Independent film crews and survey teams need an FPV quadcopter that can film on one flight and carry a small load on the next. Small racing machines can't lift the load, and large camera aircraft don't fit in a car. A specialist maker will build 200 a year and sell them through dealers, who also do the repairs. This is a premium product: cost matters, but less than lifting power and a frame that survives a clumsy landing.

It is a 13-inch machine, the class by which dealers list propellers. It travels assembled in an estate car. It flies in fair weather in air up to 35 °C, but small items on board must stay dry if a shower catches it. Loads hang under the body, clear of the ground. The pilot's camera looks forward between the propellers, and its tilt is set on the ground.

The maker is a small machine shop with bench assembly. It isn't equipped to work carbon-fibre laminate, and it has no automatic assembly.

| Need | Target or limit |
|---|---|
| Load under the body | 2 kg |
| Mass ready to fly, no load | 3.4 kg at most |
| Hover | 18 min empty, 5 min with 2 kg |
| Sustained lift | 1.3 times the loaded weight |
| Width x length, propellers turning | 830 x 760 mm at most |
| Height | 270 mm at most |
| Free height under the body | 100 mm at least |
| Hard landing | 3 times the loaded weight on one foot, nothing bent |
| Camera tilt | level to 25° up |
| View free of propellers | 40° wide at least |
| Dry space | an item 35 mm across, 55 mm long |
| Batteries | 21.6 V nominal, XT60 connectors to suit dealers' chargers; changed and disconnected without tools |

---

## What 2 kg does to the numbers

I budget 3.2 kg for the aircraft, so it flies at 5.2 kg, or 51 N, with its load. Three times that on one foot is 153 N.

Four 330 mm discs sweep 0.342 m². Ideal hover power is 192 W empty and 398 W loaded. At half overall efficiency that becomes about 385 W and 800 W. Eighteen minutes at 385 W with a tenth in reserve needs 128 Wh.

## Keeping propellers out of the picture, and feet off the motors

The car limit leaves room for fixed arms, so there are no folding joints to work loose. The open choices are where the rotors sit, where the legs attach and how the energy is divided.

| Choice | Sized for this brief | Result |
|---|---|---|
| Square X | needs 292 mm arms for a 40° view | longer arms, no margin |
| **Wide X, arms 41° from the cross axis** | 271 mm arms | about 46° of free view; 739 x 686 mm |
| Legs under the motors | 153 N at 271 mm from the centre | about 286 MPa in the arm; nothing to carry a load rail |
| Legs splayed from the body | start at the narrow deck | pass through the load's space |
| **Arches under side braces** | feet 110 mm ahead of and behind the centre | about 156 MPa in the arm; the arches also hold the rails |
| One twelve-cell battery | 100 A at full throttle | too much for one 60 A XT60 |
| Two pouch packs | about 40 Wh each in this room | 11 min |
| **Two six-cell packs of 18650 cells** | 2 x 21.6 V x 3 Ah = 130 Wh | 18 min; 50 A a plug |

The wide X has a price: only 26 mm separates the front and rear discs on each side.

## A flat frame without carbon

The arms are 8 mm aluminium 7075-T6, 16 mm wide, clamped between two 3 mm phenolic decks by two M3 bolts each. Their round noses bear in a central key, so a knock doesn't have to be carried by the bolts alone. Grooves in the top save weight. At the grooves full thrust gives 24.5 N x 187 mm / 100 mm³ = 46 MPa.

Two side braces and two cross braces tie the arms together. The side braces carry the landing gear and need the most care. With the whole 153 N at the tip of one skid, the nearer arch takes 153 x 283 / 240 = 180 N, and the nearer arm holds its brace with 193 N. The weakest section is at the leg screw, where 7.8 mm of width remains. If the brace's ends turned freely, the stress would be 193 N x 55 mm / 20.8 mm³ = 510 MPa, and 7075-T6 takes about 460 MPa. With the ends fully held by the arms I estimate 320 MPa. The truth lies between, so a drop test has to settle it before release. If the brace bends, it must widen from 11 to 13 mm at that screw, which brings even free ends down to 193 N x 55 mm / 26.1 mm³ = 407 MPa. A 3 mm brace would see 570 to 910 MPa and bend either way, so this one is 4 mm. With both runners down and the ends held by the arms, I estimate that the braces bear 640 N a leg before they yield.

Each arch is two 10 mm phenolic legs between 2 mm plates. The skids are 8 x 1 mm tubes that run across the aircraft and join the two arches. A load at the tip of a skid gives 153 N x 38 mm / 34.4 mm³ = 169 MPa, which 6061-T6 bears. Skids that lie across don't slide forwards, and an aircraft that drifts as it lands could tip onto its turning propellers. So each arch has a runner from front foot to rear foot, turned up at both ends. It is 5 mm phenolic on edge, bonded to both skids, and reaches 3 mm below the feet. With the centre of mass about 175 mm up, the aircraft slides while the drag stays under about 0.6 of its weight. Soft ground can drag harder, so there it still has to land vertically. A stone under a runner's middle gives 153 N x 55 mm / 101 mm³ = 83 MPa, and the laminate takes about 100 MPa.

Two 7 mm rails pass through rubber in the arches and in two hangers under the deck. The load hooks on both rails, at each side of a small canister.

## Four motors that hover at half torque

I estimate 2.5 kg of lift a rotor at 8,400 rpm and 0.55 N m. Torque follows thrust on a fixed propeller.

| Each rotor | Torque needed | Motor gives |
|---|---|---|
| Hover, empty | 0.55 x 3.2/10 = 0.18 N m | 0.42 N m rated |
| Hover, 2 kg | 0.55 x 5.2/10 = 0.29 N m | 0.42 N m rated |
| Lift 1.3 times, 2 kg | 0.55 x 6.8/10 = 0.37 N m | 0.42 N m rated |
| Full throttle | 0.55 N m | 0.022 N m/A x 25 A = 0.55 N m |

Sustained lift sets the stator's height. It takes 0.37 N m, so the stator needs a rating of at least 0.41 N m, a tenth more because the lift is an estimate. One 14 mm tall gives 0.35 N m and falls short. Torque grows with the height of the iron, so this one is 17 mm tall: 0.35 x 17/14 = 0.42 N m. That costs 32 g a motor.

Direct drive needs no reducer. A bought 42 mm stator is bonded to an aluminium column that holds two 6 x 13 x 5 mm bearings. Outside it turn fourteen magnets in a steel ring, under a vented aluminium cap. Serrations on the cap drive the propeller hub, so the shaft only centres and clamps it.

## A hundred amps through 60 A plugs

One pack gives 36 A continuously and 55 A for 5 s. Four motors at 25 A could ask for 100 A. The flight controller therefore holds the pair to 70 A, with 5 s bursts to 100 A, and eases all four throttles together. Both packs must be plugged in to fly. With one forgotten, a single pack could be asked for 100 A and cut out in the air. So at each start the rotors first idle, at about 1 A in all, and the flight controller looks for a rise in each pack's current. It reads this as the voltage along each pack's copper track on the speed controller. Until it finds both it gives no more throttle, and if one is missing it stops the rotors. The test ends before take-off, so it can't stop them in the air. Nor does it help if a pack drops out in flight: the other could then be asked for more than the 60 A at which it trips. A lower current limit for flight on one pack has to be worked out before release.

The main pack slides out of the body on a tray held by one thumb screw. The other is strapped under the tail. Their sockets face right, and pulling both plugs isolates the aircraft.

Three 16 AWG leads run in a flat sleeve on each arm to the speed controller in the rear bay. They are soldered there, so changing a motor takes an iron. The signal leads have plugs. The camera cable has a free span for its tilt.

## Making 200 a year

Only the propellers repay a mould. The rest comes from sheet, bar, tube and nylon powder.

| Pieces | Material | Process and what it asks |
|---|---|---|
| Arms | aluminium 7075-T6 | milled from one face |
| Side, cross braces | 7075-T6, 4 mm; 6061-T6, 3 mm | laser-cut flat; press nuts give the threads |
| Decks, key, legs, arch plates, runners | phenolic laminate, 2 to 10 mm | routed; inside corners take the cutter's radius |
| Skids, rails, canister | aluminium 6061-T6 tube | sawn; lead-ins where ends enter rubber |
| Standoffs, spacers, skid plugs | aluminium 6061-T6 | turned from bar |
| Motor bases, caps | aluminium 6061-T6 | turned, then milled |
| Flux rings; shafts | steel S235; stainless 420 | turned; shafts hardened and ground |
| Propellers | PA6-GF30 | injection moulded; drafted hub |
| Case, tray, nose guard, mounts, hangers, lids | PA12 | sintered from powder, no tooling |
| Feet, pads, rail rings, wire sleeves | foam, EPDM, PVC | turned or cut |
| Two control boards | FR4 | etched and reflowed |

Packs, stators, magnets, bearings, camera, radios, plugs and fasteners are bought.

## Build and service

The middle deck comes first, then key, arms, spacers, bottom deck and braces. Motors and sleeved wires follow, then the speed controller, battery case, flight controller, tail and camera. The top plate closes the bay. Hangers, canister, arches, rails, runners and skids go on below. Propellers and unplugged packs come last. The canister slides aside to reach the hanger screws.

## Check against the brief

Two changes called for here aren't in the model that follows yet, and they hold up its release: the speed controller's heat sink and fan, and the current limit for flight on one pack. I allow 0.03 kg for the heat sink and fan within the 3.2 kg. At that mass the empty hover takes 385 W, and nine tenths of 130 Wh, or 117 Wh, last 18 min.

| Target | Verdict |
|---|---|
| 2 kg load | to be tested: the rails bear it (51 MPa with three times the load on one rail), but the speed controller's temperature decides |
| 3.4 kg | to be weighed; estimates 3.17 kg as modelled, 3.2 kg with the heat sink and fan |
| 18 min; 5 min | to be tested; estimates 18 min, with nothing to spare but the reserve, and 5.6 to 8.8 min; at 35 °C thinner air takes the empty hover to 398 W and 17.6 min, so keeping the reserve there needs cells of more capacity or less mass |
| Lift 1.3 times | missed: the motors give 0.42/0.55 x 10/5.2 = 1.47 at rated torque, and the packs about 1.5 at 70 A, but the speed controller can't be trusted to hold it without a heat sink |
| 830 x 760 mm | met, 739 x 686 mm |
| 270 mm high | met: 235 mm, about 239 mm over the parked plugs |
| 100 mm free | met, 115 mm under the hangers |
| Hard landing | to be drop-tested; brace 320 to 510 MPa, skid 169 MPa |
| Tilt 25° | met, 30° |
| View 40° | met, about 46° level and tilted |
| Dry item 35 x 55 mm | size met: 41 mm bore, 66 mm between lids; rain to be tested |
| Batteries | met: 21.6 V, XT60, thumb screw and strap |
| Air at 35 °C | to be tested |

The weakest spot is the speed controller. It has no heat sink, and I estimate 18 W of loss near the 70 A limit, which would overheat it if held. That could bring the aircraft down, so it needs a heat sink with its own fan, sized for 18 W in air at 35 °C, as the board lies outside the rotors' discs; both cost mass and room in the bay. Their sizes, and the air's way past the leads and out of the bay, have to be worked out. Its temperature with 2 kg on board must be measured before that load is released. The main pack's temperature in its case needs the same test.

design.py (build123d, millimetres) builds the pieces and their assembly, and ends with product, the parts list, where each made piece names the folder of its shop programs. Its other words: bodies: what moves as one, the first standing still; joins: how the copies of a body hold; joints: a tree, each at 0 in the pose drawn; holds_by: the pair that keeps a setting, or hand, or load; stops: copies that meet at the end of a range; cables: drawn only; order: each copy with the way it comes from, and how far; show: about six seconds of the product at work; in_place: wound, tied or threaded where it sits; carries: the load of its use; yearly: how many are made in a year; spec: the ratings, loads, sizes and flows of such a product; drives: what moves each axis; tools: tool points with their payload; balances: it walks, flies, swims or balances. Part 1 of 2:

FILE: design.py
"""AAF Turbofly X: a 13-inch FPV quadcopter on arched landing gear. The nose points to -y."""
import math
from functools import cache

from build123d import *


# ---- Rotor pattern. Corners are listed front left, front right, rear right, rear left.
PROP_D = 330
ARM_LENGTH, ARM_ANGLE = 271, 41
CORNERS = [(1, -1), (-1, -1), (-1, 1), (1, 1)]
ROTORS = ["front left rotor", "front right rotor", "rear right rotor", "rear left rotor"]
PROP_ANGLES = [48, -52, 44, -54]
SPINS = [-1, 1, -1, 1]  # +1: anticlockwise from above
SIDES = (1, -1)

# ---- Holes
M3_CLEAR, M4_CLEAR, M2_CLEAR = 3.2, 4.3, 2.2
PRESS_NUT_HOLE = 4.2  # M3 press nuts: self-clinching in aluminium, broaching in laminate
SINK_D = 6.9  # ISO 10642 M3
INSERT_D, INSERT_L = 4, 4  # M3 heat-set insert

# ---- Heights of the frame
ARM_Z, ARM_T, PLATE_T, TOP_T, BAY_H = 172, 8, 3, 2.5, 40
UNDER_Z = ARM_Z - PLATE_T  # underside of bottom plate and cross braces
ARM_TOP = ARM_Z + ARM_T
DECK_Z = ARM_TOP + PLATE_T  # floor of the bay
ROOF_Z = DECK_Z + BAY_H

# ---- Arms; r runs out from the centre, v across
ARM_W, ROOT_W, ROOT_R = 16, 20, 24
ARM_BOLTS_R = (42, 56)
ARM_GROOVES_R, ARM_GROOVE_W, ARM_GROOVE_DEPTH = ((84, 152), (177, 243)), 8, 6  # lightening under the sleeve
EAR_R, EAR_HALF = 63, 11
LUG_BOLTS_R, LUG_V, LUG_EDGE = (160, 169), 11.5, 5
MOTOR_PCD, LOBE_R, PAD_R, PAD_HOLE = 30, 7, 14.5, 11  # motor foot: four M4 on a 30 mm circle
KEY_R, KEY_HOLE, KEY_PLAY = 19, 10, 0.05
SLEEVE_R, SLEEVE_W, SLEEVE_H, SLEEVE_WALL = (82, 245), 13, 4.8, 0.7
TIE_W, TIE_T, TIES_R, FRONT_TIE_R = 3, 1, (86, 141), 94
SENSOR_LEAD_D = 1.6

# ---- Body
POST_D, POST_THREAD = 6, 8
NOSE_POST, FRONT_POST, REAR_POST, TAIL_POST = (25, -98), (22.5, -48), (22.5, 28), (15, 91)
STACK_Y, STACK_PITCH = 65, 30.5  # the 30.5 x 30.5 board stack
HANGER_BOLT = (32, 7)
TOP_HALF = [(24, -110, 8), (33, -100, 7), (23.5, -87, 8), (23.5, -60, 10), (29.5, FRONT_POST[1], 8), (23, -35, 10),
            (22.5, 13, 10), (29.5, REAR_POST[1], 8), (22.5, 41, 10), (20.5, 97, 5), (10, 97, 3), (7, 81, 5)]
NOSE_NOTCH_Y, NOSE_NOTCH_R = -110, 9
TOP_WINDOW_HALF = [(3.5, 32, 2), (7, 42, 4), (6.5, 58, 4), (2.5, 65, 2)]

# ---- Braces
ARCH_X, ARCH_BOLT_Y = 120, 41
BRACE_W, CROSS_Y = 11, 116.5
SIDE_BRACE_T = 4  # the side braces carry the landing gear: 640 N a leg before they yield
GEAR_TOP = ARM_Z - SIDE_BRACE_T

# ---- Landing gear; outlines are (outward, height, corner radius)
LEG_T, ARCH_PLATE_T = 10, 2
SKID_Y, SKID_Z, SKID_D, SKID_WALL, SKID_L, EYE_R, EYE_Z = 110, 12, 8, 1, 326, 7, 6
SHOULDER = [(47, GEAR_TOP, 1.5), (49, 157, 9), (79, 137, 35)]
LEG_OUTLINE = [(35, GEAR_TOP, 1.5), *SHOULDER, (116, 72, 190), (SKID_Y + EYE_R, EYE_Z, 4),
               (SKID_Y - EYE_R, EYE_Z, 4), (108, 65, 145), (72, 121, 58), (36, 139, 2)]
ARCH_HALF = [*SHOULDER, (95, 109.5, 2), (83.5, 103, 2), (72, 121, 58), (33, 140.5, 60)]
ARCH_WINDOW = [(48, 152, 2), (74, 134, 14), (83, 117, 1.6), (70, 127.5, 25), (47, 139.5, 2)]
LEG_BOLTS = [(41, 145), (86.5, 111.5)]
DOWEL_Z, DOWEL_D, LEG_HOLE_DEPTH = 160, 6, 15
FOOT_D, FOOT_L, FOOT_RINGS, FOOT_CORD = 18, 38, (12.5, 25.5), 2
FOOT_BORE, FOOT_EDGE, FOOT_GROOVE = SKID_D - 0.5, 2, FOOT_CORD + 0.5
RUNNER_T = 5
RUNNER_HALF = [(94, 11, 12), (103, 19, 6), (118, 19, 15), (136, 25, 3), (141, 18, 3), (121, 0, 25)]  # reaches 3 mm below the feet
PLUG_D, PLUG_HEAD, PLUG_L, PLUG_STEM = 10, 1.5, 8, SKID_D - 2 * SKID_WALL - 0.1
RAIL_Y, RAIL_Z, RAIL_D, RAIL_WALL, RAIL_L, RAIL_CHAMFER = 29, 149, 7, 1, 298, 0.5
RAIL_GRIP, RAIL_GROMMET_HOLE, RAIL_GROMMET_D, RAIL_GROMMET_LIP = 0.2, 9, 12, 1.5
RING_D, CAP_D, CAP_L = 11, 9.5, 14
HANGER_X, POD_Z, POD_D, POD_WALL, POD_L, LID_T = 16, 140, 44, 1.5, 80, 2
POD_CORD, POD_GROOVE = 1.5, (1.25, 2.2)  # an O-ring in each hanger, squeezed 17%; with silicone grease the pod slides at 60 N
LID_CORD, LID_GROOVE = 2, 1.75  # an O-ring on each lid, squeezed 12% and greased likewise
POD_LEAD_IN = (0.35, 1.2)  # deep and long: 16 degrees at each end, outside and inside, for the O-rings (ISO 3601-2)
LID_TAB = (3, 18, 15)
BREATHER_D, BREATHER_R = 1.5, 3  # under each lid's tab, so that warm or thin air can't push the lid out

# ---- Motor, size 4217; heights from the top of the arm
BASE_D, BASE_T, BASE_NOTCH_R, COLUMN_D, STEP_D, COLUMN_TOP = 38, 4.5, 7.5, 17, 20, 24.5
BEARING_BORE, BEARING_D, BEARING_W, SHOULDER_D = 6, 13, 5, 11.6  # 686 bearings
BEARINGS_Z = (1, COLUMN_TOP - BEARING_W)
STATOR_D, STATOR_H, STATOR_Z, SLOTS, POLES, AIR_GAP = 42, 17, 7, 12, 14, 0.25
BELL_D, RING_Z, RING_H, RIM_CHAMFER = 48, 5, 21.6, 0.3
BELL_BORE = 44.5  # leaves 1.75 of steel behind magnets 1 thick, which keeps it under 1.7 T
CAP_Z, SPIGOT_Z, CAP_ROOF, RIM_Z, SEAT_Z, SEAT_D, SPIGOT_BORE = RING_Z + RING_H, STATOR_Z + STATOR_H, 26.6, 28, 32, 18, 42.8
COMB_Z, MAGNET_ARC, NOTCH_PLAY = SPIGOT_Z - 1.5, 20, 0.2  # a notch in the spigot for each magnet; degrees
SPOKES, SPOKE_W, VENT_R = 6, 2.6, (10.5, 21)
SERRATIONS, SERRATION_W, SERRATION_DEPTH, SERRATION_R = 12, 1, 0.3, (4.5, 11)  # key the propeller's hub
SHAFT_Z, SHAFT_TOP, COLLAR_D, THREAD_L, FOOT_THREAD = 0.2, 55, 8, 12.5, 7
PRESS, BEARING_PRESS, GLUE_GAP = 0.03, 0.01, 0.05  # on the diameter
BEARING_SEAT, JOURNAL_D = BEARING_D - BEARING_PRESS, BEARING_BORE - 0.006  # N7 and g5
SPIGOT_D = BELL_BORE + 2 * PRESS

# ---- Propeller, 13 x 6.5; a station is (radius, width in plan, its middle, blade angle, thickness, height)
HUB_D, HUB_H, HUB_BORE, EDGE_LAND = 19, 12, 6.02, 0.6
BLADE = [(6, 12, 0, 0, 4.2, 6), (11, 12, 0, 2, 4.2, 6), (20, 14.5, -0.5, 19, 3.9, 5.6), (32, 21.5, -1.5, 28, 3.4, 4.8),
         (48, 27, -2.5, 25.5, 3, 4.4), (66, 28, -2.5, 21.5, 2.7, 5), (90, 25.5, -2, 16.5, 2.3, 6.2),
         (118, 21, -1, 12.5, 1.9, 7.8), (142, 16.5, -0.5, 10.5, 1.6, 9.1), (158, 13.5, 0, 9.5, 1.4, 9.9),
         (PROP_D / 2, 10.5, 0, 9, 1.2, 10.2)]

# ---- Camera
CAMERA_Y, CAMERA_Z, CAMERA_W, LENS_D = -93, DECK_Z + BAY_H / 2, 28, 25
TILT, TILT_SLOT_R, HOLDER_T, WASHER_T = 30, 9, 2.5, 0.3

# ---- Packs: each has six 18650 cells, three wide and two high, and its protection board across their ends
VOLTS = 21.6
PACK_AMPS, PACK_BURST_AMPS, PACK_TRIP_AMPS, BURST_SECONDS = 36, 55, 60, 5  # what one pack gives, and where its board cuts out
MOTOR_AMPS, STEADY_AMPS = 25, 70  # the limits of one motor, and of the lasting draw on both packs together
CASE_Y, CASE_L, CASE_W, CASE_WALL = (FRONT_POST[1] + REAR_POST[1]) / 2, 104, 54.5, 1.6
PANEL_X, PANEL_FOOT, PANEL_FACE = 29.8, (80, 37), (71, 26)
LABEL, LABEL_AT, SEAM_W, RELIEF = (43, 20), (4, 18.5), 0.8, 0.5
MAIN_PACK, CELL_R, REAR_PACK, REAR_PACK_Y = (56, 69, 38), 9, (71, 58, 40), 81
PACK_PLAY, TRAY_FLOOR, TRAY_SCREW_Y, TRAY_EAR_D = 0.3, 1, -45.5, 8.5  # the main pack draws out to the right on a tray
PACK_LEAD_D, PACK_LEAD_Y, PACK_LEAD_Z = 3.4, -14, 14  # 14 AWG; where it leaves the main pack
GRIP_PAD, REAR_PAD = (30, 10, 1.5), (56, 44, 4)  # the main pack squeezes its foam pads by a third
GUARD_W, GUARD_H, GUARD_L, GUARD_WALL = 38, 34, 11.5, 3.5
STRAP_W, STRAP_T = 20, 1.5
STRAP_SLOT, STRAP_NOTCH = (STRAP_W + 4, 2 * STRAP_T), 2  # the notch in the bottom plate's tail lets the strap pass the cross brace

# ---- Power plugs: XT60, plus on the flat side and minus on the chamfered side
XT60_W, XT60_H, XT60_PITCH, PLUS, MINUS = 15.5, 8, 7.2, -1, 1
SOCKET_L, CUP_D, CUP_L, PLUG_BODY, PLUG_NOSE, SHEATH_L = 16, 4.3, 4.5, 8, 7.3, 8
SOCKET_X, SOCKET_Y, SOCKETS_Z = -30, 36.3, (197.5, 214.2)  # the mouths face out to the right

# ---- Boards and tail; places on a board are from the middle of the stack
ESC_SIZE, FC_SIZE, BOARD_T, BOARD_R, GROMMET_HOLE = (70, 41), (41, 41), 1.6, 3, 4
ESC_NOSE, ESC_TONGUE, ESC_WING = (-11, 23.5, -32.5), (10, 38), (20.5, 27.5)  # for pack leads, capacitors and thermistor plugs
NUT_H, GROMMET_H = 2.4, 7.8
ESC_Z = DECK_Z + NUT_H + (GROMMET_H - BOARD_T) / 2
ESC_TOP, FC_Z = ESC_Z + BOARD_T, ESC_Z + GROMMET_H
PHASE_PAD_X, PHASE_PADS_Y = 32.5, (3.3, 9.9, 16.5)
BATTERY_PADS = [(0, MINUS, 2), (0, PLUS, 8), (1, PLUS, 13.2), (1, MINUS, 19.2)]  # socket, pole and x
SENSOR_PLUGS_X = (24.5, 30.7)  # for a front and a rear motor
PHASE_HOLE, BATTERY_HOLE, CAPACITOR_HOLE = 1.8, 2.6, 0.8
CAPACITOR_X, CAPACITOR_Y, CAPACITOR_D, CAPACITOR_L, CAPACITOR_PITCH, CAPACITOR_KNEE = 5.1, 22.2, 10, 16, 5, 1.3
TAIL_W, TAIL_END, TAIL_WALL, CLIP_D, CLIP_H = 38, 117, 2, 9, 4
LINK_SIZE, LINK_Z, LINK_PITCH = (30, 9, 30), 199.5, 25.5  # the 25.5 x 25.5 M2 pattern of video units
FAN_D, FIN_H = 20, 5.5
GPS_Y, GPS_Z, GPS_W, SHELF_T = 124, 217, 21, 4
ANTENNA_AT, ANTENNA_D, ANTENNA_L = (-14.6, 102, 215), 4, 12
RECEIVER_SIZE, RECEIVER_Y = (36, 18, 15), -50

UP = (Align.CENTER, Align.CENTER, Align.MIN)
DOWN = (Align.CENTER, Align.CENTER, Align.MAX)


# ---------------------------------------------------------------- helpers
def polar(r, degrees):
    return r * math.cos(math.radians(degrees)), r * math.sin(math.radians(degrees))


def on_arm(r, v=0, corner=(1, 1)):
    """Plan position r along an arm and v across it; +v is toward nose or tail."""
    c, s = polar(1, ARM_ANGLE)
    return corner[0] * (r * c - v * s), corner[1] * (r * s + v * c)


def both(*points):
    """The points and their images across the centre line."""
    return [(side * x, y) for x, y in points for side in SIDES]


def mirrored(half):
    return [*half, *[(-x, y, r) for x, y, r in reversed(half)]]


def outline(corners):
    """A face through (x, y, corner radius)."""
    with BuildSketch() as sketch:
        with BuildLine():
            Polyline([c[:2] for c in corners], close=True)
        make_face()
        for x, y, radius in corners:
            if radius:
                fillet(sketch.vertices().sort_by_distance((x, y, 0))[0], radius)
    face = sketch.face()
    return face if face.normal_at().Z > 0 else -face


def turned(profile):
    """A half section through (radius, height), ready to revolve about z."""
    return Plane.XZ * Face(Wire.make_polygon(profile))


ARM_BOLTS = [on_arm(r, 0, c) for c in CORNERS for r in ARM_BOLTS_R]
LUG_BOLTS = [on_arm(r, side * LUG_V, c) for c in CORNERS for side in SIDES for r in LUG_BOLTS_R]
SIDE_BRACE_NUTS = [(on_arm(r, -LUG_V)[0] - ARCH_X, end * on_arm(r, -LUG_V)[1]) for end in SIDES for r in LUG_BOLTS_R]
CROSS_BRACE_NUTS = both(*[(on_arm(r, LUG_V)[0], on_arm(r, LUG_V)[1] - CROSS_Y) for r in LUG_BOLTS_R])
POSTS = both(NOSE_POST, FRONT_POST, REAR_POST, TAIL_POST)
SPACERS = both(FRONT_POST, TAIL_POST)
STACK = both(*[(STACK_PITCH / 2, STACK_Y + end * STACK_PITCH / 2) for end in SIDES])
HANGER_BOLTS = both(*[(HANGER_BOLT[0], end * HANGER_BOLT[1]) for end in SIDES])
MOTOR_BOLTS = [polar(MOTOR_PCD / 2, 45 + 90 * k) for k in range(4)]
EARS = [(*on_arm(EAR_R, EAR_HALF, (1, -1)), 6), (*on_arm(EAR_R, -EAR_HALF, (1, -1)), 6), (38, -17, 10),
        (38, 17, 10), (*on_arm(EAR_R, -EAR_HALF), 6)]
TILT_SCREW = polar(TILT_SLOT_R, TILT / 2)
LINK_HOLES = both(*[(LINK_PITCH / 2, end * LINK_PITCH / 2) for end in SIDES])
CAPACITOR_HOLES = [(side * CAPACITOR_X + sign * CAPACITOR_PITCH / 2, CAPACITOR_Y - CAPACITOR_KNEE) for side in SIDES for sign in (PLUS, MINUS)]
# The lower socket has its chamfers down and the upper one up, so that the plus leads run together and the two loops' fields cancel
SOCKETS = [Plane((SOCKET_X, SOCKET_Y, z), x_dir=(0, 0, way), z_dir=(-1, 0, 0)).location for z, way in zip(SOCKETS_Z, (-1, 1))]
CASE = Pos(0, CASE_Y, DECK_Z)


# ---------------------------------------------------------------- frame
@cache
def make_top_plate():
    with BuildPart() as plate:
        with BuildSketch():
            add(outline(mirrored(TOP_HALF)))
            with Locations((0, NOSE_NOTCH_Y)):
                Circle(NOSE_NOTCH_R, mode=Mode.SUBTRACT)
            with Locations((0, -75.5)):
                SlotOverall(26, 7.5, rotation=90, mode=Mode.SUBTRACT)
            with Locations(both((10.5, -98))):
                SlotOverall(6, 2.4, rotation=90, mode=Mode.SUBTRACT)
            add(outline(mirrored(TOP_WINDOW_HALF)), mode=Mode.SUBTRACT)
            with Locations((0, 73.5)):
                SlotOverall(11, 4, mode=Mode.SUBTRACT)
            with Locations(POSTS):
                Circle(M3_CLEAR / 2, mode=Mode.SUBTRACT)
        extrude(amount=TOP_T)
    return plate.part


@cache
def make_middle_plate():
    half = [(24, -112, 8), (33, -101, 7), (27, -76, 15), (29, -53, 4), *EARS, (36, 54.5, 8), (36, 94, 8),
            (21, 100, 5), (21, TAIL_END + 1, 4)]
    with BuildPart() as plate:
        with BuildSketch():
            add(outline(mirrored(half)))
            with Locations((0, -104)):
                SlotOverall(16, 6, mode=Mode.SUBTRACT)
            with Locations((0, -81)):  # the camera's heel dips in here as it tilts
                RectangleRounded(34, 18, 2, mode=Mode.SUBTRACT)
            with Locations((0, STACK_Y)):  # air to the speed controller
                RectangleRounded(20, 22, 4, mode=Mode.SUBTRACT)
            with Locations(POSTS + STACK + ARM_BOLTS):
                Circle(M3_CLEAR / 2, mode=Mode.SUBTRACT)
        extrude(amount=PLATE_T)
        with Locations([(x, y, PLATE_T) for x, y in ARM_BOLTS]):  # the tray slides over these heads
            Cone(M3_CLEAR / 2, SINK_D / 2, (SINK_D - M3_CLEAR) / 2, align=DOWN, mode=Mode.SUBTRACT)
        with Locations(both(REAR_POST)):  # these two heads lie over the arms
            Cone(SINK_D / 2, M3_CLEAR / 2, (SINK_D - M3_CLEAR) / 2, align=UP, mode=Mode.SUBTRACT)
    return plate.part


@cache
def make_bottom_plate():
    half = [(26, -62, 6), (30, -52, 4), *EARS, (30, 61, 8), (30, REAR_PACK_Y + REAR_PACK[1] / 2, 8)]
    with BuildPart() as plate:
        with BuildSketch():
            add(outline(mirrored(half)))
            with Locations((0, REAR_PACK_Y - REAR_PACK[1] / 2 - STRAP_T)):  # the strap passes here and round the tail
                SlotOverall(*STRAP_SLOT, mode=Mode.SUBTRACT)
            with Locations((0, REAR_PACK_Y + REAR_PACK[1] / 2)):
                RectangleRounded(STRAP_SLOT[0], 2 * STRAP_NOTCH, 1.5, mode=Mode.SUBTRACT)
            with Locations(SPACERS):
                Circle(M3_CLEAR / 2, mode=Mode.SUBTRACT)
            with Locations(STACK):  # for the key that holds the stack screws
                Circle(M3_CLEAR / 2, mode=Mode.SUBTRACT)
            with Locations(HANGER_BOLTS + ARM_BOLTS):
                Circle(PRESS_NUT_HOLE / 2, mode=Mode.SUBTRACT)
        extrude(amount=PLATE_T)
    return plate.part


@cache
def make_arm():
    lug_from, lug_to, lug = LUG_BOLTS_R[0] - LUG_EDGE, LUG_BOLTS_R[1] + LUG_EDGE, LUG_V + LUG_EDGE
    edge = [(ROOT_R, ROOT_W / 2, 0), (EAR_R + 3, ROOT_W / 2, 30), (SLEEVE_R[0], ARM_W / 2, 30),
            (lug_from - 3, ARM_W / 2, 3), (lug_from, lug, 4.5), (lug_to, lug, 4.5), (lug_to + 3, ARM_W / 2, 3),
            (ARM_LENGTH, ARM_W / 2, 0)]
    with BuildPart() as arm:
        with BuildSketch() as plan:
            add(outline(edge + [(r, -v, radius) for r, v, radius in reversed(edge)]))
            with Locations((ROOT_R, 0)):
                Circle(ROOT_W / 2)
            with Locations((ARM_LENGTH, 0)):
                Circle(PAD_R)
                with Locations(MOTOR_BOLTS):
                    Circle(LOBE_R)
            lobes = [v for v in plan.vertices() if v.X > ARM_LENGTH - 2 * PAD_R]
            fillet(lobes, 3)
            with Locations((ARM_LENGTH, 0)):
                Circle(PAD_HOLE / 2, mode=Mode.SUBTRACT)
                with Locations(MOTOR_BOLTS):
                    Circle(M4_CLEAR / 2, mode=Mode.SUBTRACT)
            with Locations([(r, 0) for r in ARM_BOLTS_R] + [(r, side * LUG_V) for r in LUG_BOLTS_R for side in SIDES]):
                Circle(M3_CLEAR / 2, mode=Mode.SUBTRACT)
        extrude(amount=ARM_T)
        with BuildSketch(Plane.XY.offset(ARM_T)):
            for start, end in ARM_GROOVES_R:
                with Locations(((start + end) / 2, 0)):
                    SlotOverall(end - start, ARM_GROOVE_W)
        extrude(amount=-ARM_GROOVE_DEPTH, mode=Mode.SUBTRACT)
    return arm.part


@cache
def make_root_key():
    """The four arm noses bear in its scallops, so that a knock doesn't shear the bolts."""
    with BuildPart() as key:
        with BuildSketch():
            Circle(KEY_R)
            with Locations([on_arm(ROOT_R, 0, c) for c in CORNERS]):
                Circle(ROOT_W / 2 + KEY_PLAY, mode=Mode.SUBTRACT)
            Circle(KEY_HOLE / 2, mode=Mode.SUBTRACT)
        extrude(amount=ARM_T)
    return key.part


@cache
def make_side_brace():
    def local(r, v, radius):
        return on_arm(r, v)[0] - ARCH_X, on_arm(r, v)[1], radius

    end = [(BRACE_W / 2, 51, 30), local(174.5, -16.5, 5), local(174.5, -3, 3), local(149, -3, 3), (-BRACE_W / 2, 51, 0)]
    with BuildPart() as brace:
        with BuildSketch():
            add(outline(end + [(x, -y, radius) for x, y, radius in reversed(end)]))
            for way in SIDES:
                add(outline([(0.5, way * 54, 1.2), (12.5, way * 90, 1.5), (-1.2, way * 90, 1.5)]), mode=Mode.SUBTRACT)
            with Locations(SIDE_BRACE_NUTS):
                Circle(PRESS_NUT_HOLE / 2, mode=Mode.SUBTRACT)
            with Locations((0, ARCH_BOLT_Y), (0, -ARCH_BOLT_Y)):
                Circle(M3_CLEAR / 2, mode=Mode.SUBTRACT)
        extrude(amount=SIDE_BRACE_T)
    return brace.part


@cache
def make_cross_brace():
    def local(r, v, radius):
        return on_arm(r, v)[0], on_arm(r, v)[1] - CROSS_Y, radius

    half = [(78, -BRACE_W / 2, 60), local(157, 3, 4), local(174.5, 3, 3), local(174.5, 16.5, 5), (78, BRACE_W / 2, 60)]
    with BuildPart() as brace:
        with BuildSketch():
            add(outline(mirrored(half)))
            with Locations(both((96, 0))):
                SlotOverall(21, 3, mode=Mode.SUBTRACT)
            with Locations(CROSS_BRACE_NUTS):
                Circle(PRESS_NUT_HOLE / 2, mode=Mode.SUBTRACT)
        extrude(amount=PLATE_T)
    return brace.part


def pillar(length, thread):
    """A round pillar, tapped M3 that deep at both ends; with no thread it is drilled through."""
    with BuildPart() as post:
        Cylinder(POST_D / 2, length, align=UP)
        chamfer(post.edges().filter_by(GeomType.CIRCLE), 0.3)
        if thread:
            for plane in (Plane.XY.offset(length), -Plane.XY):
                with Locations(plane):
                    Hole(1.5, thread)
                    Hole(1.25, thread + 2)
        else:
            Hole(M3_CLEAR / 2)
    return post.part


@cache
def make_standoff():
    return pillar(BAY_H, POST_THREAD)


@cache
def make_spacer():
    return pillar(ARM_T, 0)


@cache
def make_wire_sleeve():
    with BuildPart() as sleeve:
        with BuildSketch(Plane.YZ):
            SlotOverall(SLEEVE_W, SLEEVE_H)
            SlotOverall(SLEEVE_W - 2 * SLEEVE_WALL, SLEEVE_H - 2 * SLEEVE_WALL, mode=Mode.SUBTRACT)
        extrude(amount=SLEEVE_R[1] - SLEEVE_R[0])
    return sleeve.part


# ---------------------------------------------------------------- landing gear
@cache
def make_leg():
    with BuildPart() as leg:
        with BuildSketch():
            add(outline(LEG_OUTLINE))
            with Locations((SKID_Y, SKID_Z)):
                Circle(SKID_D / 2 + 0.05, mode=Mode.SUBTRACT)
            with Locations(LEG_BOLTS):
                Circle(M3_CLEAR / 2, mode=Mode.SUBTRACT)
            with Locations((ARCH_BOLT_Y, DOWEL_Z)):
                Circle(DOWEL_D / 2 + 0.05, mode=Mode.SUBTRACT)
        extrude(amount=LEG_T)
        with Locations(Plane((ARCH_BOLT_Y, GEAR_TOP, LEG_T / 2), z_dir=(0, 1, 0))):
            Hole(M3_CLEAR / 2, LEG_HOLE_DEPTH)
    return leg.part


@cache
def make_arch_plate():
    with BuildPart() as plate:
        with BuildSketch():
            add(outline(mirrored(ARCH_HALF)))
            for side in SIDES:
                add(outline([(side * x, z, r) for x, z, r in ARCH_WINDOW]), mode=Mode.SUBTRACT)
            with Locations((0, 161.5)):
                RectangleRounded(62, 6.5, 3, mode=Mode.SUBTRACT)
            with Locations((0, 150)):
                Circle(4.5, mode=Mode.SUBTRACT)
            with Locations(both((RAIL_Y, RAIL_Z))):
                Circle(RAIL_GROMMET_HOLE / 2, mode=Mode.SUBTRACT)
            with Locations(both(*LEG_BOLTS)):
                Circle(M3_CLEAR / 2, mode=Mode.SUBTRACT)
        extrude(amount=ARCH_PLATE_T)
    return plate.part


def tube(d, wall, length):
    with BuildPart() as part:
        with BuildSketch():
            Circle(d / 2)
            Circle(d / 2 - wall, mode=Mode.SUBTRACT)
        extrude(amount=length / 2, both=True)
    return part.part


@cache
def make_skid():
    return tube(SKID_D, SKID_WALL, SKID_L)


@cache
def make_runner():
    """It lets the aircraft slide if it drifts as it lands; both skids pass through it."""
    with BuildPart() as runner:
        with BuildSketch():
            add(outline(mirrored(RUNNER_HALF)))
            with Locations(both((SKID_Y, SKID_Z))):
                Circle(SKID_D / 2 + 0.05, mode=Mode.SUBTRACT)
        extrude(amount=RUNNER_T)
    return runner.part


@cache
def make_rail():
    with BuildPart() as rail:
        add(tube(RAIL_D, RAIL_WALL, RAIL_L))
        chamfer(rail.edges().filter_by(GeomType.CIRCLE).group_by(SortBy.RADIUS)[-1], RAIL_CHAMFER)
    return rail.part


@cache
def make_rail_ring():
    """Its bore is under the rail's size, so that it grips."""
    return tube(RING_D, (RING_D - RAIL_D + RAIL_GRIP) / 2, LEG_T)


@cache
def make_pod_tube():
    """A rainproof canister for small loads. Its ends lead into the hangers' O-rings and over those of the lids."""
    outer, inner, (deep, long) = POD_D / 2, POD_D / 2 - POD_WALL, POD_LEAD_IN
    end = [(outer, POD_L / 2 - long), (outer - deep, POD_L / 2), (inner + deep, POD_L / 2), (inner, POD_L / 2 - long)]
    with BuildPart() as pod:
        revolve(turned(end + [(r, -z) for r, z in reversed(end)]), Axis.Z)
    return pod.part


@cache
def make_foot():
    """Foam, pushed on the skid; two rings in its grooves draw it tight."""
    with BuildPart() as foot:
        Cylinder(FOOT_D / 2, FOOT_L, align=UP)
        fillet(foot.edges().filter_by(GeomType.CIRCLE), FOOT_EDGE)
        for z in FOOT_RINGS:
            with BuildSketch(Plane.XZ):
                with Locations((FOOT_D / 2, z)):
                    Rectangle(2 * FOOT_CORD, FOOT_GROOVE)
            revolve(axis=Axis.Z, mode=Mode.SUBTRACT)
        Hole(FOOT_BORE / 2)
    return foot.part


@cache
def make_skid_plug():
    with BuildPart() as plug:
        Cylinder(PLUG_D / 2, PLUG_HEAD, align=UP)
        Cylinder(PLUG_STEM / 2, PLUG_L, align=DOWN)
        ends = plug.edges().filter_by(GeomType.CIRCLE).sort_by(Axis.Z)
        chamfer([ends[0], ends[-1]], 0.5)
    return plug.part


@cache
def make_rail_hanger():
    """A ring round the pod, with an eye for each rail and a foot under the bottom plate; the pod slides aside to free its screws."""
    with BuildPart() as hanger:
        with BuildSketch(Plane.YZ.offset(HANGER_X)) as side:
            with Locations((0, POD_Z)):
                Circle(POD_D / 2 + 3)
            with Locations(both((RAIL_Y, RAIL_Z))):
                Circle(RING_D / 2 + 2.5)
            with Locations((0, UNDER_Z)):
                Rectangle(24, 12, align=(Align.CENTER, Align.MAX))
            fillet([v for v in side.vertices() if v.Y < UNDER_Z - 1 and abs(v.X) > 11], 3)
            with Locations((-20, POD_Z - 13)):  # a lug for the lashing of a load
                RectangleRounded(12, 8, 1.5)
            with Locations((0, POD_Z)):
                Circle(POD_D / 2 + 0.1, mode=Mode.SUBTRACT)
            with Locations(both((RAIL_Y, RAIL_Z))):
                Circle(RING_D / 2 - 0.1, mode=Mode.SUBTRACT)
        extrude(amount=LEG_T)
        with Locations(Plane((HANGER_X + LEG_T / 2, 0, POD_Z), z_dir=(1, 0, 0))):
            Cylinder(POD_D / 2 + POD_GROOVE[0], POD_GROOVE[1], mode=Mode.SUBTRACT)
        with Locations((HANGER_X, 0, UNDER_Z)):
            Box(HANGER_BOLT[0] + 5 - HANGER_X, 24, PLATE_T, align=(Align.MIN, Align.CENTER, Align.MAX))
        fillet(hanger.edges().filter_by(Axis.Z).group_by(Axis.X)[-1], 4)
        with Locations([(HANGER_BOLT[0], end * HANGER_BOLT[1], UNDER_Z) for end in SIDES]):
            Hole(M3_CLEAR / 2 + 0.1, PLATE_T)
    return hanger.part


@cache
def make_pod_lid():
    """Pushed into the pod tube, where its O-ring holds it, and drawn by its beaded tab."""
    rim, spigot = POD_D / 2, POD_D / 2 - POD_WALL - 0.2
    groove = POD_D / 2 - POD_WALL - LID_GROOVE
    with BuildPart() as lid:
        revolve(turned([(0, 0.5), (rim - 5, 0.5), (rim - 3.5, LID_T), (rim - 0.6, LID_T), (rim, LID_T - 0.6), (rim, 0),
                        (spigot, 0), (spigot, -2), (groove, -2), (groove, -4.7), (spigot, -4.7), (spigot, -6.2),
                        (spigot - 0.8, -7), (groove - 1.6, -7), (groove - 1.6, -1.3), (0, -1.3)]), Axis.Z)
        Box(*LID_TAB, align=UP)
        with Locations((0, 0, LID_TAB[2])):
            Cylinder(LID_TAB[0] / 2 + 1, LID_TAB[1], rotation=(90, 0, 0))
        with Locations((BREATHER_R, 0, LID_T)):
            Hole(BREATHER_D / 2, 2 * LID_T)
    return lid.part


# ---------------------------------------------------------------- motor and propeller
@cache
def make_motor_base():
    seat, shoulder, low, high = BEARING_SEAT / 2, SHOULDER_D / 2, BEARINGS_Z[0] + BEARING_W, BEARINGS_Z[1]
    column = (COLUMN_D - GLUE_GAP) / 2
    with BuildPart() as base:
        revolve(turned([(seat + 0.3, 0), (BASE_D / 2, 0), (BASE_D / 2, BASE_T - 0.5), (BASE_D / 2 - 0.5, BASE_T),
                        (STEP_D / 2, BASE_T), (STEP_D / 2, STATOR_Z), (column, STATOR_Z), (column, COLUMN_TOP - 0.4),
                        (column - 0.4, COLUMN_TOP), (seat + 0.3, COLUMN_TOP), (seat, COLUMN_TOP - 0.3), (seat, high),
                        (shoulder, high), (shoulder, low), (seat, low), (seat, 0.3)]), Axis.Z)
        with PolarLocations(BASE_D / 2, 4):  # air in, and the leads out
            Cylinder(BASE_NOTCH_R, BASE_T, align=UP, mode=Mode.SUBTRACT)
        with Locations(MOTOR_BOLTS):
            Hole(2)
    return base.part


def stator_teeth():
    with BuildSketch() as iron:
        Circle(STATOR_D / 2)
        Circle(STATOR_D / 2 - 1.4, mode=Mode.SUBTRACT)
        with PolarLocations(STATOR_D / 2, SLOTS, 180 / SLOTS):
            Rectangle(5, 2.2, mode=Mode.SUBTRACT)
        with PolarLocations(15, SLOTS):
            Rectangle(10, 3.6)
        Circle(11.2)
        Circle(COLUMN_D / 2, mode=Mode.SUBTRACT)
    return iron.sketch


@cache
def make_stator_core():
    with BuildPart() as core:
        extrude(stator_teeth(), STATOR_H, dir=(0, 0, 1))
    return core.part


@cache
def make_stator_winding():
    """Twelve coils, and the ring of wire that links them."""
    with BuildPart() as coil:
        for radius, width, height in ((12, 5.8, STATOR_H + 3), (19, 9, STATOR_H + 4)):
            with BuildSketch(Plane.YZ.offset(radius)):
                with Locations((0, STATOR_H / 2)):
                    RectangleRounded(width, height, 2.4)
        loft()
        Box(STATOR_D, 3.6, STATOR_H, align=UP, mode=Mode.SUBTRACT)
    with BuildPart() as winding:
        with PolarLocations(0, SLOTS):
            add(coil.part)
        revolve(turned([(11.4, -1.9), (12.8, -1.9), (12.8, -0.7), (11.4, -0.7)]), Axis.Z)
    return winding.part


def bell_vent():
    """The opening between two spokes."""
    with BuildSketch() as vent:
        Circle(VENT_R[1])
        Circle(VENT_R[0], mode=Mode.SUBTRACT)
        apex = SPOKE_W / 2 / math.sin(math.pi / SPOKES)
        x, y = polar(BELL_D, 180 / SPOKES)
        Polygon((apex, 0), (apex + x, -y), (apex + x, y), align=None, mode=Mode.INTERSECT)
        fillet([v for v in vent.vertices() if abs(v.Y) > 1], 1.7)
    return vent.face()


@cache
def make_bell_cap():
    """The comb on its spigot spaces the magnets while their glue sets, and through them keys the flux ring."""
    spigot, bore = SPIGOT_D / 2, BEARING_BORE / 2
    with BuildPart() as cap:
        revolve(turned([(bore + 0.3, CAP_ROOF), (SPIGOT_BORE / 2, CAP_ROOF), (SPIGOT_BORE / 2, COMB_Z),
                        (spigot - 0.3, COMB_Z), (spigot, COMB_Z + 0.3), (spigot, CAP_Z), (BELL_D / 2, CAP_Z),
                        (BELL_D / 2, RIM_Z), (SEAT_D / 2, SEAT_Z), (bore, SEAT_Z), (bore, CAP_ROOF + 0.3)]), Axis.Z)
        chamfer(cap.edges().filter_by(GeomType.CIRCLE).filter_by_position(Axis.Z, RIM_Z, RIM_Z), RIM_CHAMFER)
        with BuildSketch(Plane.XY.offset(COMB_Z)):
            with PolarLocations(0, POLES):
                Polygon(*[polar(r, angle) for r, angle in ((STATOR_D / 2, -NOTCH_PLAY), (BELL_D / 2, -NOTCH_PLAY),
                                                           (BELL_D / 2, MAGNET_ARC + NOTCH_PLAY), (STATOR_D / 2, MAGNET_ARC + NOTCH_PLAY))], align=None)
        extrude(amount=SPIGOT_Z - COMB_Z, mode=Mode.SUBTRACT)
        with BuildSketch(Plane.XY.offset(CAP_ROOF)):
            with PolarLocations(0, SPOKES):
                add(bell_vent())
        extrude(amount=SEAT_Z - CAP_ROOF, mode=Mode.SUBTRACT)
        with BuildSketch(Plane.XY.offset(SEAT_Z)):
            with PolarLocations(sum(SERRATION_R) / 2, SERRATIONS):
                SlotCenterToCenter(SERRATION_R[1] - SERRATION_R[0], SERRATION_W)
        extrude(amount=-SERRATION_DEPTH, mode=Mode.SUBTRACT)
    return cap.part


@cache
def make_flux_ring():
    inner, outer = BELL_BORE / 2, BELL_D / 2
    with BuildPart() as ring:
        revolve(turned([(inner, 0), (outer - 0.4, 0), (outer, 0.4), (outer, RING_H), (inner + 0.3, RING_H),
                        (inner, RING_H - 0.3)]), Axis.Z)
    return ring.part


@cache
def make_magnet():
    inner, outer = STATOR_D / 2 + AIR_GAP, BELL_BORE / 2 - 0.03
    with BuildPart() as magnet:
        revolve(turned([(inner, 0), (outer, 0), (outer, STATOR_H), (inner, STATOR_H)]), Axis.Z, MAGNET_ARC)
    return magnet.part


@cache
def make_motor_shaft():
    """M3 in its foot, a collar on the upper bearing, a press seat for the cap, and M6 for the propeller nut."""
    r, journal, seat = BEARING_BORE / 2, JOURNAL_D / 2, (BEARING_BORE + PRESS) / 2
    with BuildPart() as shaft:
        revolve(turned([(0, SHAFT_Z), (journal - 0.3, SHAFT_Z), (journal, SHAFT_Z + 0.3), (journal, COLUMN_TOP), (COLLAR_D / 2, COLUMN_TOP),
                        (COLLAR_D / 2, CAP_ROOF), (seat, CAP_ROOF), (seat, SEAT_Z - 0.5), (r, SEAT_Z),
                        (r, SHAFT_TOP - 0.7), (r - 0.7, SHAFT_TOP), (0, SHAFT_TOP)]), Axis.Z)
        with Locations(-Plane.XY.offset(SHAFT_Z)):
            Hole(1.5, FOOT_THREAD)
            Hole(1.25, FOOT_THREAD + 2)
    return shaft.part


def chord_point(station, share, hand):
    """A point on a station's chord, from the leading edge (0) to the trailing edge (1)."""
    radius, width, middle, angle, _, height = station
    across = width * (0.5 - share)
    return Vector(radius, hand * (middle + across), height + across * math.tan(math.radians(angle)))


def blade_section(station, hand):
    """Oval at the root, an aerofoil with a nearly flat underside further out."""
    shares = [0, 0.05, 0.15, 0.3, 0.5, 0.7, 0.87, 1]
    swell = [(station[4] - EDGE_LAND) * s ** 0.7 * (1 - s) / 0.316 for s in shares]
    under = max(0.12, 0.5 - 0.012 * (station[0] - BLADE[0][0]))
    upper, lower = ([chord_point(station, s, hand) + (0, 0, way * (EDGE_LAND / 2 + part * t)) for s, t in zip(shares, swell)]
                    for way, part in ((1, 1 - under), (-1, under)))
    return Face(Wire([Edge.make_spline(upper), Edge.make_line(upper[-1], lower[-1]),
                      Edge.make_spline(lower[::-1]), Edge.make_line(lower[0], upper[0])]))


def propeller(hand):
    with BuildPart() as blade:
        loft([blade_section(station, hand) for station in BLADE])
    with BuildSketch() as pocket:  # cores the hub from below
        Circle(HUB_D / 2 - 2)
        Circle(HUB_BORE / 2 + 2, mode=Mode.SUBTRACT)
        Rectangle(HUB_D, 1.5, mode=Mode.SUBTRACT)
        Rectangle(1.5, HUB_D, mode=Mode.SUBTRACT)
    with BuildPart() as prop:
        waist, end = HUB_D / 2, HUB_D / 2 - 0.2
        revolve(turned([(0, 0), (end, 0), (waist, HUB_H / 2), (end + 0.03, HUB_H - 0.8), (end - 0.8, HUB_H), (0, HUB_H)]), Axis.Z)
        prop.part = prop.part.rotate(Axis.Z, 90)
        with PolarLocations(0, 2):
            add(blade.part)
        extrude(pocket.sketch, HUB_H - 2.5, dir=(0, 0, 1), taper=1, mode=Mode.SUBTRACT)
        Hole(HUB_BORE / 2)
    return prop.part


@cache
def make_clockwise_propeller():
    return propeller(-1)


@cache
def make_anticlockwise_propeller():
    return propeller(1)


# ---------------------------------------------------------------- printed mounts
def side_panel(side):
    """The raised panel beside the main pack, with its seam and the recess for a label."""
    with BuildPart() as panel:
        for out, size in ((CASE_W / 2, PANEL_FOOT), (PANEL_X, PANEL_FACE)):
            with BuildSketch(Plane.YZ.offset(side * out)):
                with Locations((0, BAY_H / 2)):
                    Rectangle(*size)
        loft()
        with BuildSketch(Plane.YZ.offset(side * PANEL_X)):
            with Locations(LABEL_AT):
                RectangleRounded(*LABEL, 1.5)
            with Locations((0, LABEL_AT[1])):
                Rectangle(PANEL_FOOT[0], SEAM_W)
        extrude(amount=-side * RELIEF, mode=Mode.SUBTRACT)
    return panel.part


def pack_section(play):
    """The main pack seen from ahead, as it lies in its tray."""
    with BuildSketch(Plane.XZ) as section:
        with Locations((0, TRAY_FLOOR + MAIN_PACK[2] / 2)):
            RectangleRounded(MAIN_PACK[0] + 2 * play, MAIN_PACK[2], CELL_R)
    return section.sketch


@cache
def make_pack_case():
    """Two hollow ends on the four middle standoffs, joined by the left wall. The rear end holds both pack sockets."""
    x, y, bay = CASE_W / 2, CASE_L / 2, MAIN_PACK[1] / 2 + 2 * PACK_PLAY
    socket_back, post = SOCKET_X + SOCKET_L + CASE_WALL, (REAR_POST[0], REAR_POST[1] - CASE_Y)
    with BuildPart() as case:
        with BuildSketch():
            add(outline(mirrored([(x - 7, -y, 1.5), (x, -y + 8, 2), (x, y, 1.5)])))
        extrude(amount=BAY_H)
        chamfer(case.edges().group_by(Axis.Z)[-1], 1)
        add(side_panel(1))
        with Locations((SOCKET_X, y)):  # holder of the sockets
            Box(socket_back - SOCKET_X, 2 * (y + CASE_Y - SOCKET_Y), BAY_H, align=(Align.MIN, Align.MAX, Align.MIN))
        with Locations(Plane((-x, TRAY_SCREW_Y, BAY_H / 2), z_dir=(-1, 0, 0))):  # boss of the tray's screw
            Cylinder(TRAY_EAR_D / 2, 9, align=DOWN)
            Hole(INSERT_D / 2, INSERT_L + 2)
        extrude(pack_section(PACK_PLAY), bay, both=True, mode=Mode.SUBTRACT)
        for wall, height in ((x - CASE_WALL, BAY_H / 2), (x - 6, BAY_H)):  # the tray's way in
            with Locations((wall, 0)):
                Box(2 * CASE_W, 2 * bay, height, align=(Align.MAX, Align.CENTER, Align.MIN), mode=Mode.SUBTRACT)
        with Locations((0, -(y + bay) / 2)):  # lightening
            Box(2 * (post[0] - 5), y - bay - 2 * CASE_WALL, BAY_H - CASE_WALL, align=UP, mode=Mode.SUBTRACT)
        with BuildSketch():  # room for the sockets' leads and the nose of the speed controller
            Polygon((socket_back, bay + CASE_WALL), (post[0] - 5, bay + CASE_WALL), (post[0] - 5, post[1] + 4), (ESC_NOSE[1] + 1, post[1] + 4),
                    (ESC_NOSE[1] + 1, y), (socket_back, y), align=None)
        extrude(amount=BAY_H - CASE_WALL, mode=Mode.SUBTRACT)
        for place in SOCKETS:  # keyed pockets, each with a wall behind the socket
            with BuildSketch(CASE.inverse() * place):
                add(xt60_section(-0.1))
            extrude(amount=-SOCKET_L, mode=Mode.SUBTRACT)
            with BuildSketch(CASE.inverse() * place):
                SlotCenterToCenter(XT60_PITCH, CUP_D + 1.2)
            extrude(amount=SOCKET_X - socket_back, mode=Mode.SUBTRACT)
        with BuildSketch():  # the standoffs' seats are open toward the pack
            with Locations(both((post[0], 0))):
                Rectangle(POST_D - 1.5, 2 * post[1])
            Rectangle(CASE_W, 2 * bay, mode=Mode.SUBTRACT)
            with GridLocations(2 * post[0], 2 * post[1], 2, 2):
                Circle(POST_D / 2 + 0.15)
        extrude(amount=BAY_H, mode=Mode.SUBTRACT)
    return case.part


@cache
def make_pack_tray():
    """The case's right panel with a cradle for the main pack. One thumb screw holds it shut"""
    x, length = CASE_W / 2, MAIN_PACK[1] + PACK_PLAY
    with BuildPart() as tray:
        add(side_panel(-1))
        with Locations((-x, 0)):
            Box(CASE_WALL, length, BAY_H - 0.5, align=(Align.MIN, Align.CENTER, Align.MIN))
            Box(CASE_W - CASE_WALL - PACK_PLAY, length, TRAY_FLOOR + 2, align=(Align.MIN, Align.CENTER, Align.MIN))
        with BuildSketch(Plane.YZ.offset(-x)):
            with Locations((TRAY_SCREW_Y, BAY_H / 2)):
                SlotCenterPoint((6, 0), (0, 0), TRAY_EAR_D)
                Circle(M3_CLEAR / 2 + 0.1, mode=Mode.SUBTRACT)
        extrude(amount=x - PANEL_X)
        with BuildSketch(Plane.XY.offset(TRAY_FLOOR + 2)):  # a beaded fin to draw it by
            with Locations((-x - 12, 8)):
                Rectangle(12, 3, align=(Align.MIN, Align.CENTER))
                Circle(2.5)
        extrude(amount=14)
        extrude(pack_section(PACK_PLAY / 2), length / 2, both=True, mode=Mode.SUBTRACT)
        with BuildSketch(Plane.YZ.offset(-PANEL_X)):  # the pack lifts out with its lead
            with Locations((PACK_LEAD_Y, BAY_H)):
                SlotCenterToCenter(2 * (BAY_H - PACK_LEAD_Z), 2 * PACK_LEAD_D + 2, rotation=90)
        extrude(amount=PANEL_X - x + CASE_WALL, mode=Mode.SUBTRACT)
    return tray.part


@cache
def make_nose_guard():
    """Two round cheeks ahead of the case; the camera's back and its lead swing between them."""
    with BuildPart() as guard:
        with BuildSketch(Plane.YZ):
            with BuildLine():
                Polyline((-CASE_WALL, GUARD_H / 2), (0, GUARD_H / 2), (0, -GUARD_H / 2), (-CASE_WALL, -GUARD_H / 2))
                ThreePointArc((-CASE_WALL, -GUARD_H / 2), (-GUARD_L, 0), (-CASE_WALL, GUARD_H / 2))
            make_face()
        extrude(amount=GUARD_W / 2, both=True)
        with Locations((0, -CASE_WALL)):
            Box(GUARD_W - 2 * GUARD_WALL, GUARD_L, GUARD_H, align=(Align.CENTER, Align.MAX, Align.CENTER), mode=Mode.SUBTRACT)
    return guard.part

@cache
def make_camera_holder():
    """A cheek beside the camera, with two clips on a nose standoff; the origin is on the tilt axis."""
    cheek, post = CAMERA_W / 2, (NOSE_POST[0], NOSE_POST[1] - CAMERA_Y)
    with BuildPart() as holder:
        with BuildSketch(Plane.YZ.offset(cheek)):
            add(outline([(-8, -BAY_H / 2, 0), (2, -BAY_H / 2, 0), (14, -8, 4), (14, 8, 4), (2, BAY_H / 2, 0), (-8, BAY_H / 2, 0)]))
            Circle(M2_CLEAR / 2, mode=Mode.SUBTRACT)
            swing = Edge.make_circle(TILT_SLOT_R, start_angle=-TILT / 2, end_angle=TILT / 2)
            SlotArc(swing, M2_CLEAR, mode=Mode.SUBTRACT)
        extrude(amount=HOLDER_T)
        for z in (-BAY_H / 2, BAY_H / 2 - CLIP_H):
            with BuildSketch(Plane.XY.offset(z)):
                with Locations(post):
                    Circle(CLIP_D / 2)
                    Rectangle(post[0] - cheek, 6, align=(Align.MAX, Align.CENTER))
                    Circle(POST_D / 2 + 0.1, mode=Mode.SUBTRACT)
            extrude(amount=CLIP_H)
    return holder.part


@cache
def make_tail_mount():
    """An open box on the tail standoffs; it carries the video link and the satellite receiver."""
    front, half = TAIL_POST[1] - 3, TAIL_W / 2
    inside = half - TAIL_WALL
    with BuildPart() as mount:
        with Locations((0, (front + TAIL_END) / 2, DECK_Z)):
            Box(TAIL_W, TAIL_END - front, BAY_H, align=UP)
        fillet(mount.edges().filter_by(Axis.Z).group_by(Axis.Y)[-1], 3)
        with Locations((0, (front + TAIL_END) / 2 - TAIL_WALL, DECK_Z)):
            Box(2 * inside, TAIL_END - front, BAY_H, align=UP, mode=Mode.SUBTRACT)
        with BuildSketch(Plane.YZ):
            with Locations((104, CAMERA_Z)):
                SlotOverall(22, 6, rotation=90)
        extrude(amount=half, both=True, mode=Mode.SUBTRACT)
        with BuildSketch(Plane.XZ.offset(-TAIL_END)):  # inlet of the video link's fan
            with Locations((0, LINK_Z)):
                Circle(FAN_D / 2)
                with GridLocations(FAN_D / 4, 1, 3, 1):
                    Rectangle(1.2, FAN_D, mode=Mode.SUBTRACT)
            with Locations([(x, LINK_Z + z) for x, z in LINK_HOLES]):
                Circle(M2_CLEAR / 2 + 0.1)
        extrude(amount=TAIL_WALL, mode=Mode.SUBTRACT)
        with Locations([(x, y, z) for x, y in both(TAIL_POST) for z in (DECK_Z, ROOF_Z - CLIP_H)]):
            Cylinder(CLIP_D / 2, CLIP_H, align=UP)
        with Locations((0, TAIL_END - TAIL_WALL, GPS_Z)):  # shelf of the satellite receiver
            Box(GPS_W, 14, SHELF_T, align=(Align.CENTER, Align.MIN, Align.MAX))
        with Locations((0, TAIL_END, GPS_Z)):
            Box(GPS_W + 0.5, 3 * TAIL_WALL, BAY_H, align=UP, mode=Mode.SUBTRACT)
        with Locations(ANTENNA_AT):
            Cylinder(ANTENNA_D / 2 + 2.2, ROOF_Z - ANTENNA_AT[2], align=UP)
            Cylinder(ANTENNA_D / 2 + 0.1, BAY_H, align=UP, mode=Mode.SUBTRACT)
        with Locations(both(TAIL_POST)):
            Cylinder(POST_D / 2 + 0.1, ROOF_Z, align=UP, mode=Mode.SUBTRACT)
    return mount.part


@cache
def make_grip_pad():
    with BuildPart() as pad:
        with BuildSketch():
            RectangleRounded(*GRIP_PAD[:2], 3)
        extrude(amount=GRIP_PAD[2])
    return pad.part


@cache
def make_rear_pad():
    """Keeps the rear pack off the heads of the two tail bolts."""
    with BuildPart() as pad:
        with BuildSketch():
            RectangleRounded(*REAR_PAD[:2], 5)
            with Locations(both((TAIL_POST[0], TAIL_POST[1] - REAR_PACK_Y))):
                Circle(3.25, mode=Mode.SUBTRACT)
        extrude(amount=REAR_PAD[2])
    return pad.part


# ---------------------------------------------------------------- boards
def stack_board(corners, lead_holes=()):
    with BuildPart() as board:
        with BuildSketch():
            add(outline(corners))
            with GridLocations(STACK_PITCH, STACK_PITCH, 2, 2):
                Circle(GROMMET_HOLE / 2, mode=Mode.SUBTRACT)
            for d, points in lead_holes:
                with Locations(points):
                    Circle(d / 2, mode=Mode.SUBTRACT)
        extrude(amount=BOARD_T)
    return board.part


@cache
def make_speed_controller():
    x, y, (nose_from, nose_to, nose_y) = ESC_SIZE[0] / 2, ESC_SIZE[1] / 2, ESC_NOSE
    half = [(x, -y, BOARD_R), (x, ESC_WING[1], 1), (*ESC_WING, 1), (ESC_WING[0], y, 1), (ESC_TONGUE[0], y, 1), (*ESC_TONGUE, 2)]
    nose = [(nose_from, -y, 1), (nose_from, nose_y, 2), (nose_to, nose_y, 2), (nose_to, -y, 1)]
    phase_pads = both(*[(PHASE_PAD_X, end * row) for row in PHASE_PADS_Y for end in SIDES])
    battery_pads = [(pad_x, SOCKET_Y - STACK_Y) for _, _, pad_x in BATTERY_PADS]
    return stack_board(mirrored(half) + nose, [(PHASE_HOLE, phase_pads), (BATTERY_HOLE, battery_pads), (CAPACITOR_HOLE, CAPACITOR_HOLES)])


@cache
def make_flight_controller():
    return stack_board(mirrored([(FC_SIZE[0] / 2, end * FC_SIZE[1] / 2, BOARD_R) for end in (-1, 1)]))


# ---------------------------------------------------------------- bought units
def block(size, radius):
    with BuildPart() as part:
        Box(*size)
        fillet(part.edges(), radius)
    return part.part


@cache
def make_main_pack():
    with BuildPart() as pack:
        Box(*MAIN_PACK)
        fillet(pack.edges().filter_by(Axis.Y), CELL_R)
    return pack.part


@cache
def make_rear_pack():
    return block(REAR_PACK, 2)


@cache
def make_video_link():
    """Its case is the heat sink: a fan in the back draws air in and blows it out between the fins."""
    with BuildPart() as link:
        add(block(LINK_SIZE, 0.5))
        with BuildSketch(Plane.XZ.offset(-LINK_SIZE[1] / 2)):
            Circle(FAN_D / 2)
            with GridLocations(4.4, 1, 5, 1):
                Rectangle(2.8, LINK_SIZE[2])
            with GridLocations(1, 4.4, 1, 5):
                Rectangle(LINK_SIZE[0], 2.8)
        extrude(amount=FIN_H, mode=Mode.SUBTRACT)
        with BuildSketch(Plane.XZ.offset(FIN_H - LINK_SIZE[1] / 2)):
            Circle(FAN_D / 4)
            with PolarLocations(0.34 * FAN_D, 7):
                Rectangle(FAN_D / 4, 0.8, rotation=25)
        extrude(amount=1 - FIN_H)
        with Locations([(x, 0, z) for x, z in LINK_HOLES]):
            Cylinder(1, LINK_SIZE[1], rotation=(90, 0, 0), mode=Mode.SUBTRACT)
    return link.part


@cache
def make_receiver():
    return block(RECEIVER_SIZE, 2)


@cache
def make_pack_strap():
    y, low, high = REAR_PACK[1] / 2, -REAR_PACK[2] / 2, REAR_PACK[2] / 2 + REAR_PAD[2] + PLATE_T

    def loop(out):
        """Round the pack, and over the bottom plate from its slot to its notch."""
        notch = y - STRAP_NOTCH + out
        return outline([(-y - out, low - out, 2 + out), (y + out, low - out, 2 + out), (y + out, REAR_PACK[2] / 2 - 1, 0),
                        (notch, high - PLATE_T, 0), (notch, high + out, out), (-y - out, high + out, out)])

    with BuildPart() as strap:
        with BuildSketch(Plane.YZ):
            add(loop(STRAP_T))
            add(loop(0), mode=Mode.SUBTRACT)
        extrude(amount=STRAP_W / 2, both=True)
    return strap.part


@cache
def make_camera():
    """Looks along -y; the origin is on the tilt axis."""
    lens = LENS_D / 2
    with BuildPart() as camera:
        with Locations((0, 3.5, 0)):
            Box(CAMERA_W, 25, 30)
        fillet(camera.edges().filter_by(Axis.Y), 5)
        chamfer(camera.edges().group_by(Axis.Y)[-1], 1.5)
        fillet(camera.edges().group_by(Axis.Y)[0], 1.4)
        with BuildSketch():
            add(outline([(0, -8, 0), (lens, -8, 0), (lens, -13, 3), (lens - 1.5, -16.5, 0), (lens - 1.5, -18, 0), (lens, -18, 0),
                         (lens, -29, 1), (lens - 3, -29, 0), (lens - 3, -26, 0), (0, -26, 0)]))
        revolve(axis=Axis.Y)
        for side in SIDES:
            with Locations([Plane((side * CAMERA_W / 2, y, z), z_dir=(side, 0, 0)) for y, z in ((0, 0), TILT_SCREW)]):
                Hole(1, 5)
    return camera.part


@cache
def make_camera_lens():
    with BuildPart() as lens:
        with BuildSketch():
            with BuildLine():
                Polyline((0, -28.6), (0, -26), (LENS_D / 2 - 3, -26), (LENS_D / 2 - 3, -27))
                RadiusArc((LENS_D / 2 - 3, -27), (0, -28.6), 29)
            make_face()
        revolve(axis=Axis.Y)
    return lens.part


@cache
def make_gps_module():
    with BuildPart() as module:
        Box(GPS_W - 2, GPS_W - 2, 6.5, align=UP)
        Box(GPS_W - 8, GPS_W - 8, 8, align=UP)
        fillet(module.edges().filter_by(Axis.Z), 2)
    return module.part


@cache
def make_gps_patch():
    with BuildPart() as patch:
        Box(GPS_W, GPS_W, 4, align=UP)
        fillet(patch.edges().filter_by(Axis.Z), 3)
        chamfer(patch.edges().group_by(Axis.Z)[-1], 0.5)
    return patch.part


@cache
def make_antenna():
    with BuildPart() as antenna:
        Cylinder(ANTENNA_D / 2, ANTENNA_L, align=UP)
        fillet(antenna.edges().group_by(Axis.Z)[-1], 1.5)
    return antenna.part


@cache
def make_capacitor():
    """It lies along +y on the board, its legs bent down through it."""
    with BuildPart() as can:
        Cylinder(CAPACITOR_D / 2, CAPACITOR_L, rotation=(-90, 0, 0), align=UP)
        fillet(can.edges().filter_by(GeomType.CIRCLE), 0.8)
        for side in SIDES:
            x = side * CAPACITOR_PITCH / 2
            with BuildLine() as leg:
                FilletPolyline((x, 0, 0), (x, -CAPACITOR_KNEE, 0), (x, -CAPACITOR_KNEE, -CAPACITOR_D / 2 - BOARD_T - 1), radius=0.8)
            with BuildSketch(Plane((x, 0, 0), z_dir=(0, -1, 0))):
                Circle(0.3)
            sweep(path=leg.line)
    return can.part


def xt60_section(inset=0):
    """The keyed outline of an XT60 plug."""
    x, y, key = XT60_W / 2 - inset, XT60_H / 2 - inset, 2.4 - inset / 2
    return outline([(-x, -y, 0.5), (x - key, -y, 0), (x, key - y, 0), (x, y - key, 0), (x - key, y, 0), (-x, y, 0.5)])


@cache
def make_pack_socket():
    """XT60 with its mouth at z = 0, open toward +z, and two solder cups behind."""
    with BuildPart() as socket:
        extrude(xt60_section(), -SOCKET_L)
        extrude(xt60_section(0.8), -7.5, mode=Mode.SUBTRACT)
        with Locations([(side * XT60_PITCH / 2, 0, -7.5) for side in SIDES]):
            Cylinder(1.75, 6.5, align=UP)
        with Locations([(side * XT60_PITCH / 2, 0, -SOCKET_L) for side in SIDES]):
            Cylinder(CUP_D / 2, CUP_L, align=DOWN)
    return socket.part


@cache
def make_pack_plug():
    """Mated, it has its socket's origin and axes."""
    with BuildPart() as plug:
        extrude(xt60_section(), PLUG_BODY)
        extrude(xt60_section(0.85), -PLUG_NOSE)
        with Locations([(side * XT60_PITCH / 2, 0, -PLUG_NOSE) for side in SIDES]):
            Cylinder(1.75, 7, align=UP, mode=Mode.SUBTRACT)
        with Locations([(-1, side * XT60_H / 2, PLUG_BODY / 2) for side in SIDES]):
            Box(9, 0.8, 5, mode=Mode.SUBTRACT)
    return plug.part


@cache
def make_plug_sheath():
    with BuildPart() as sheath:
        extrude(xt60_section(), SHEATH_L)
        chamfer(sheath.edges().group_by(Axis.Z)[-1], 0.4)
    return sheath.part
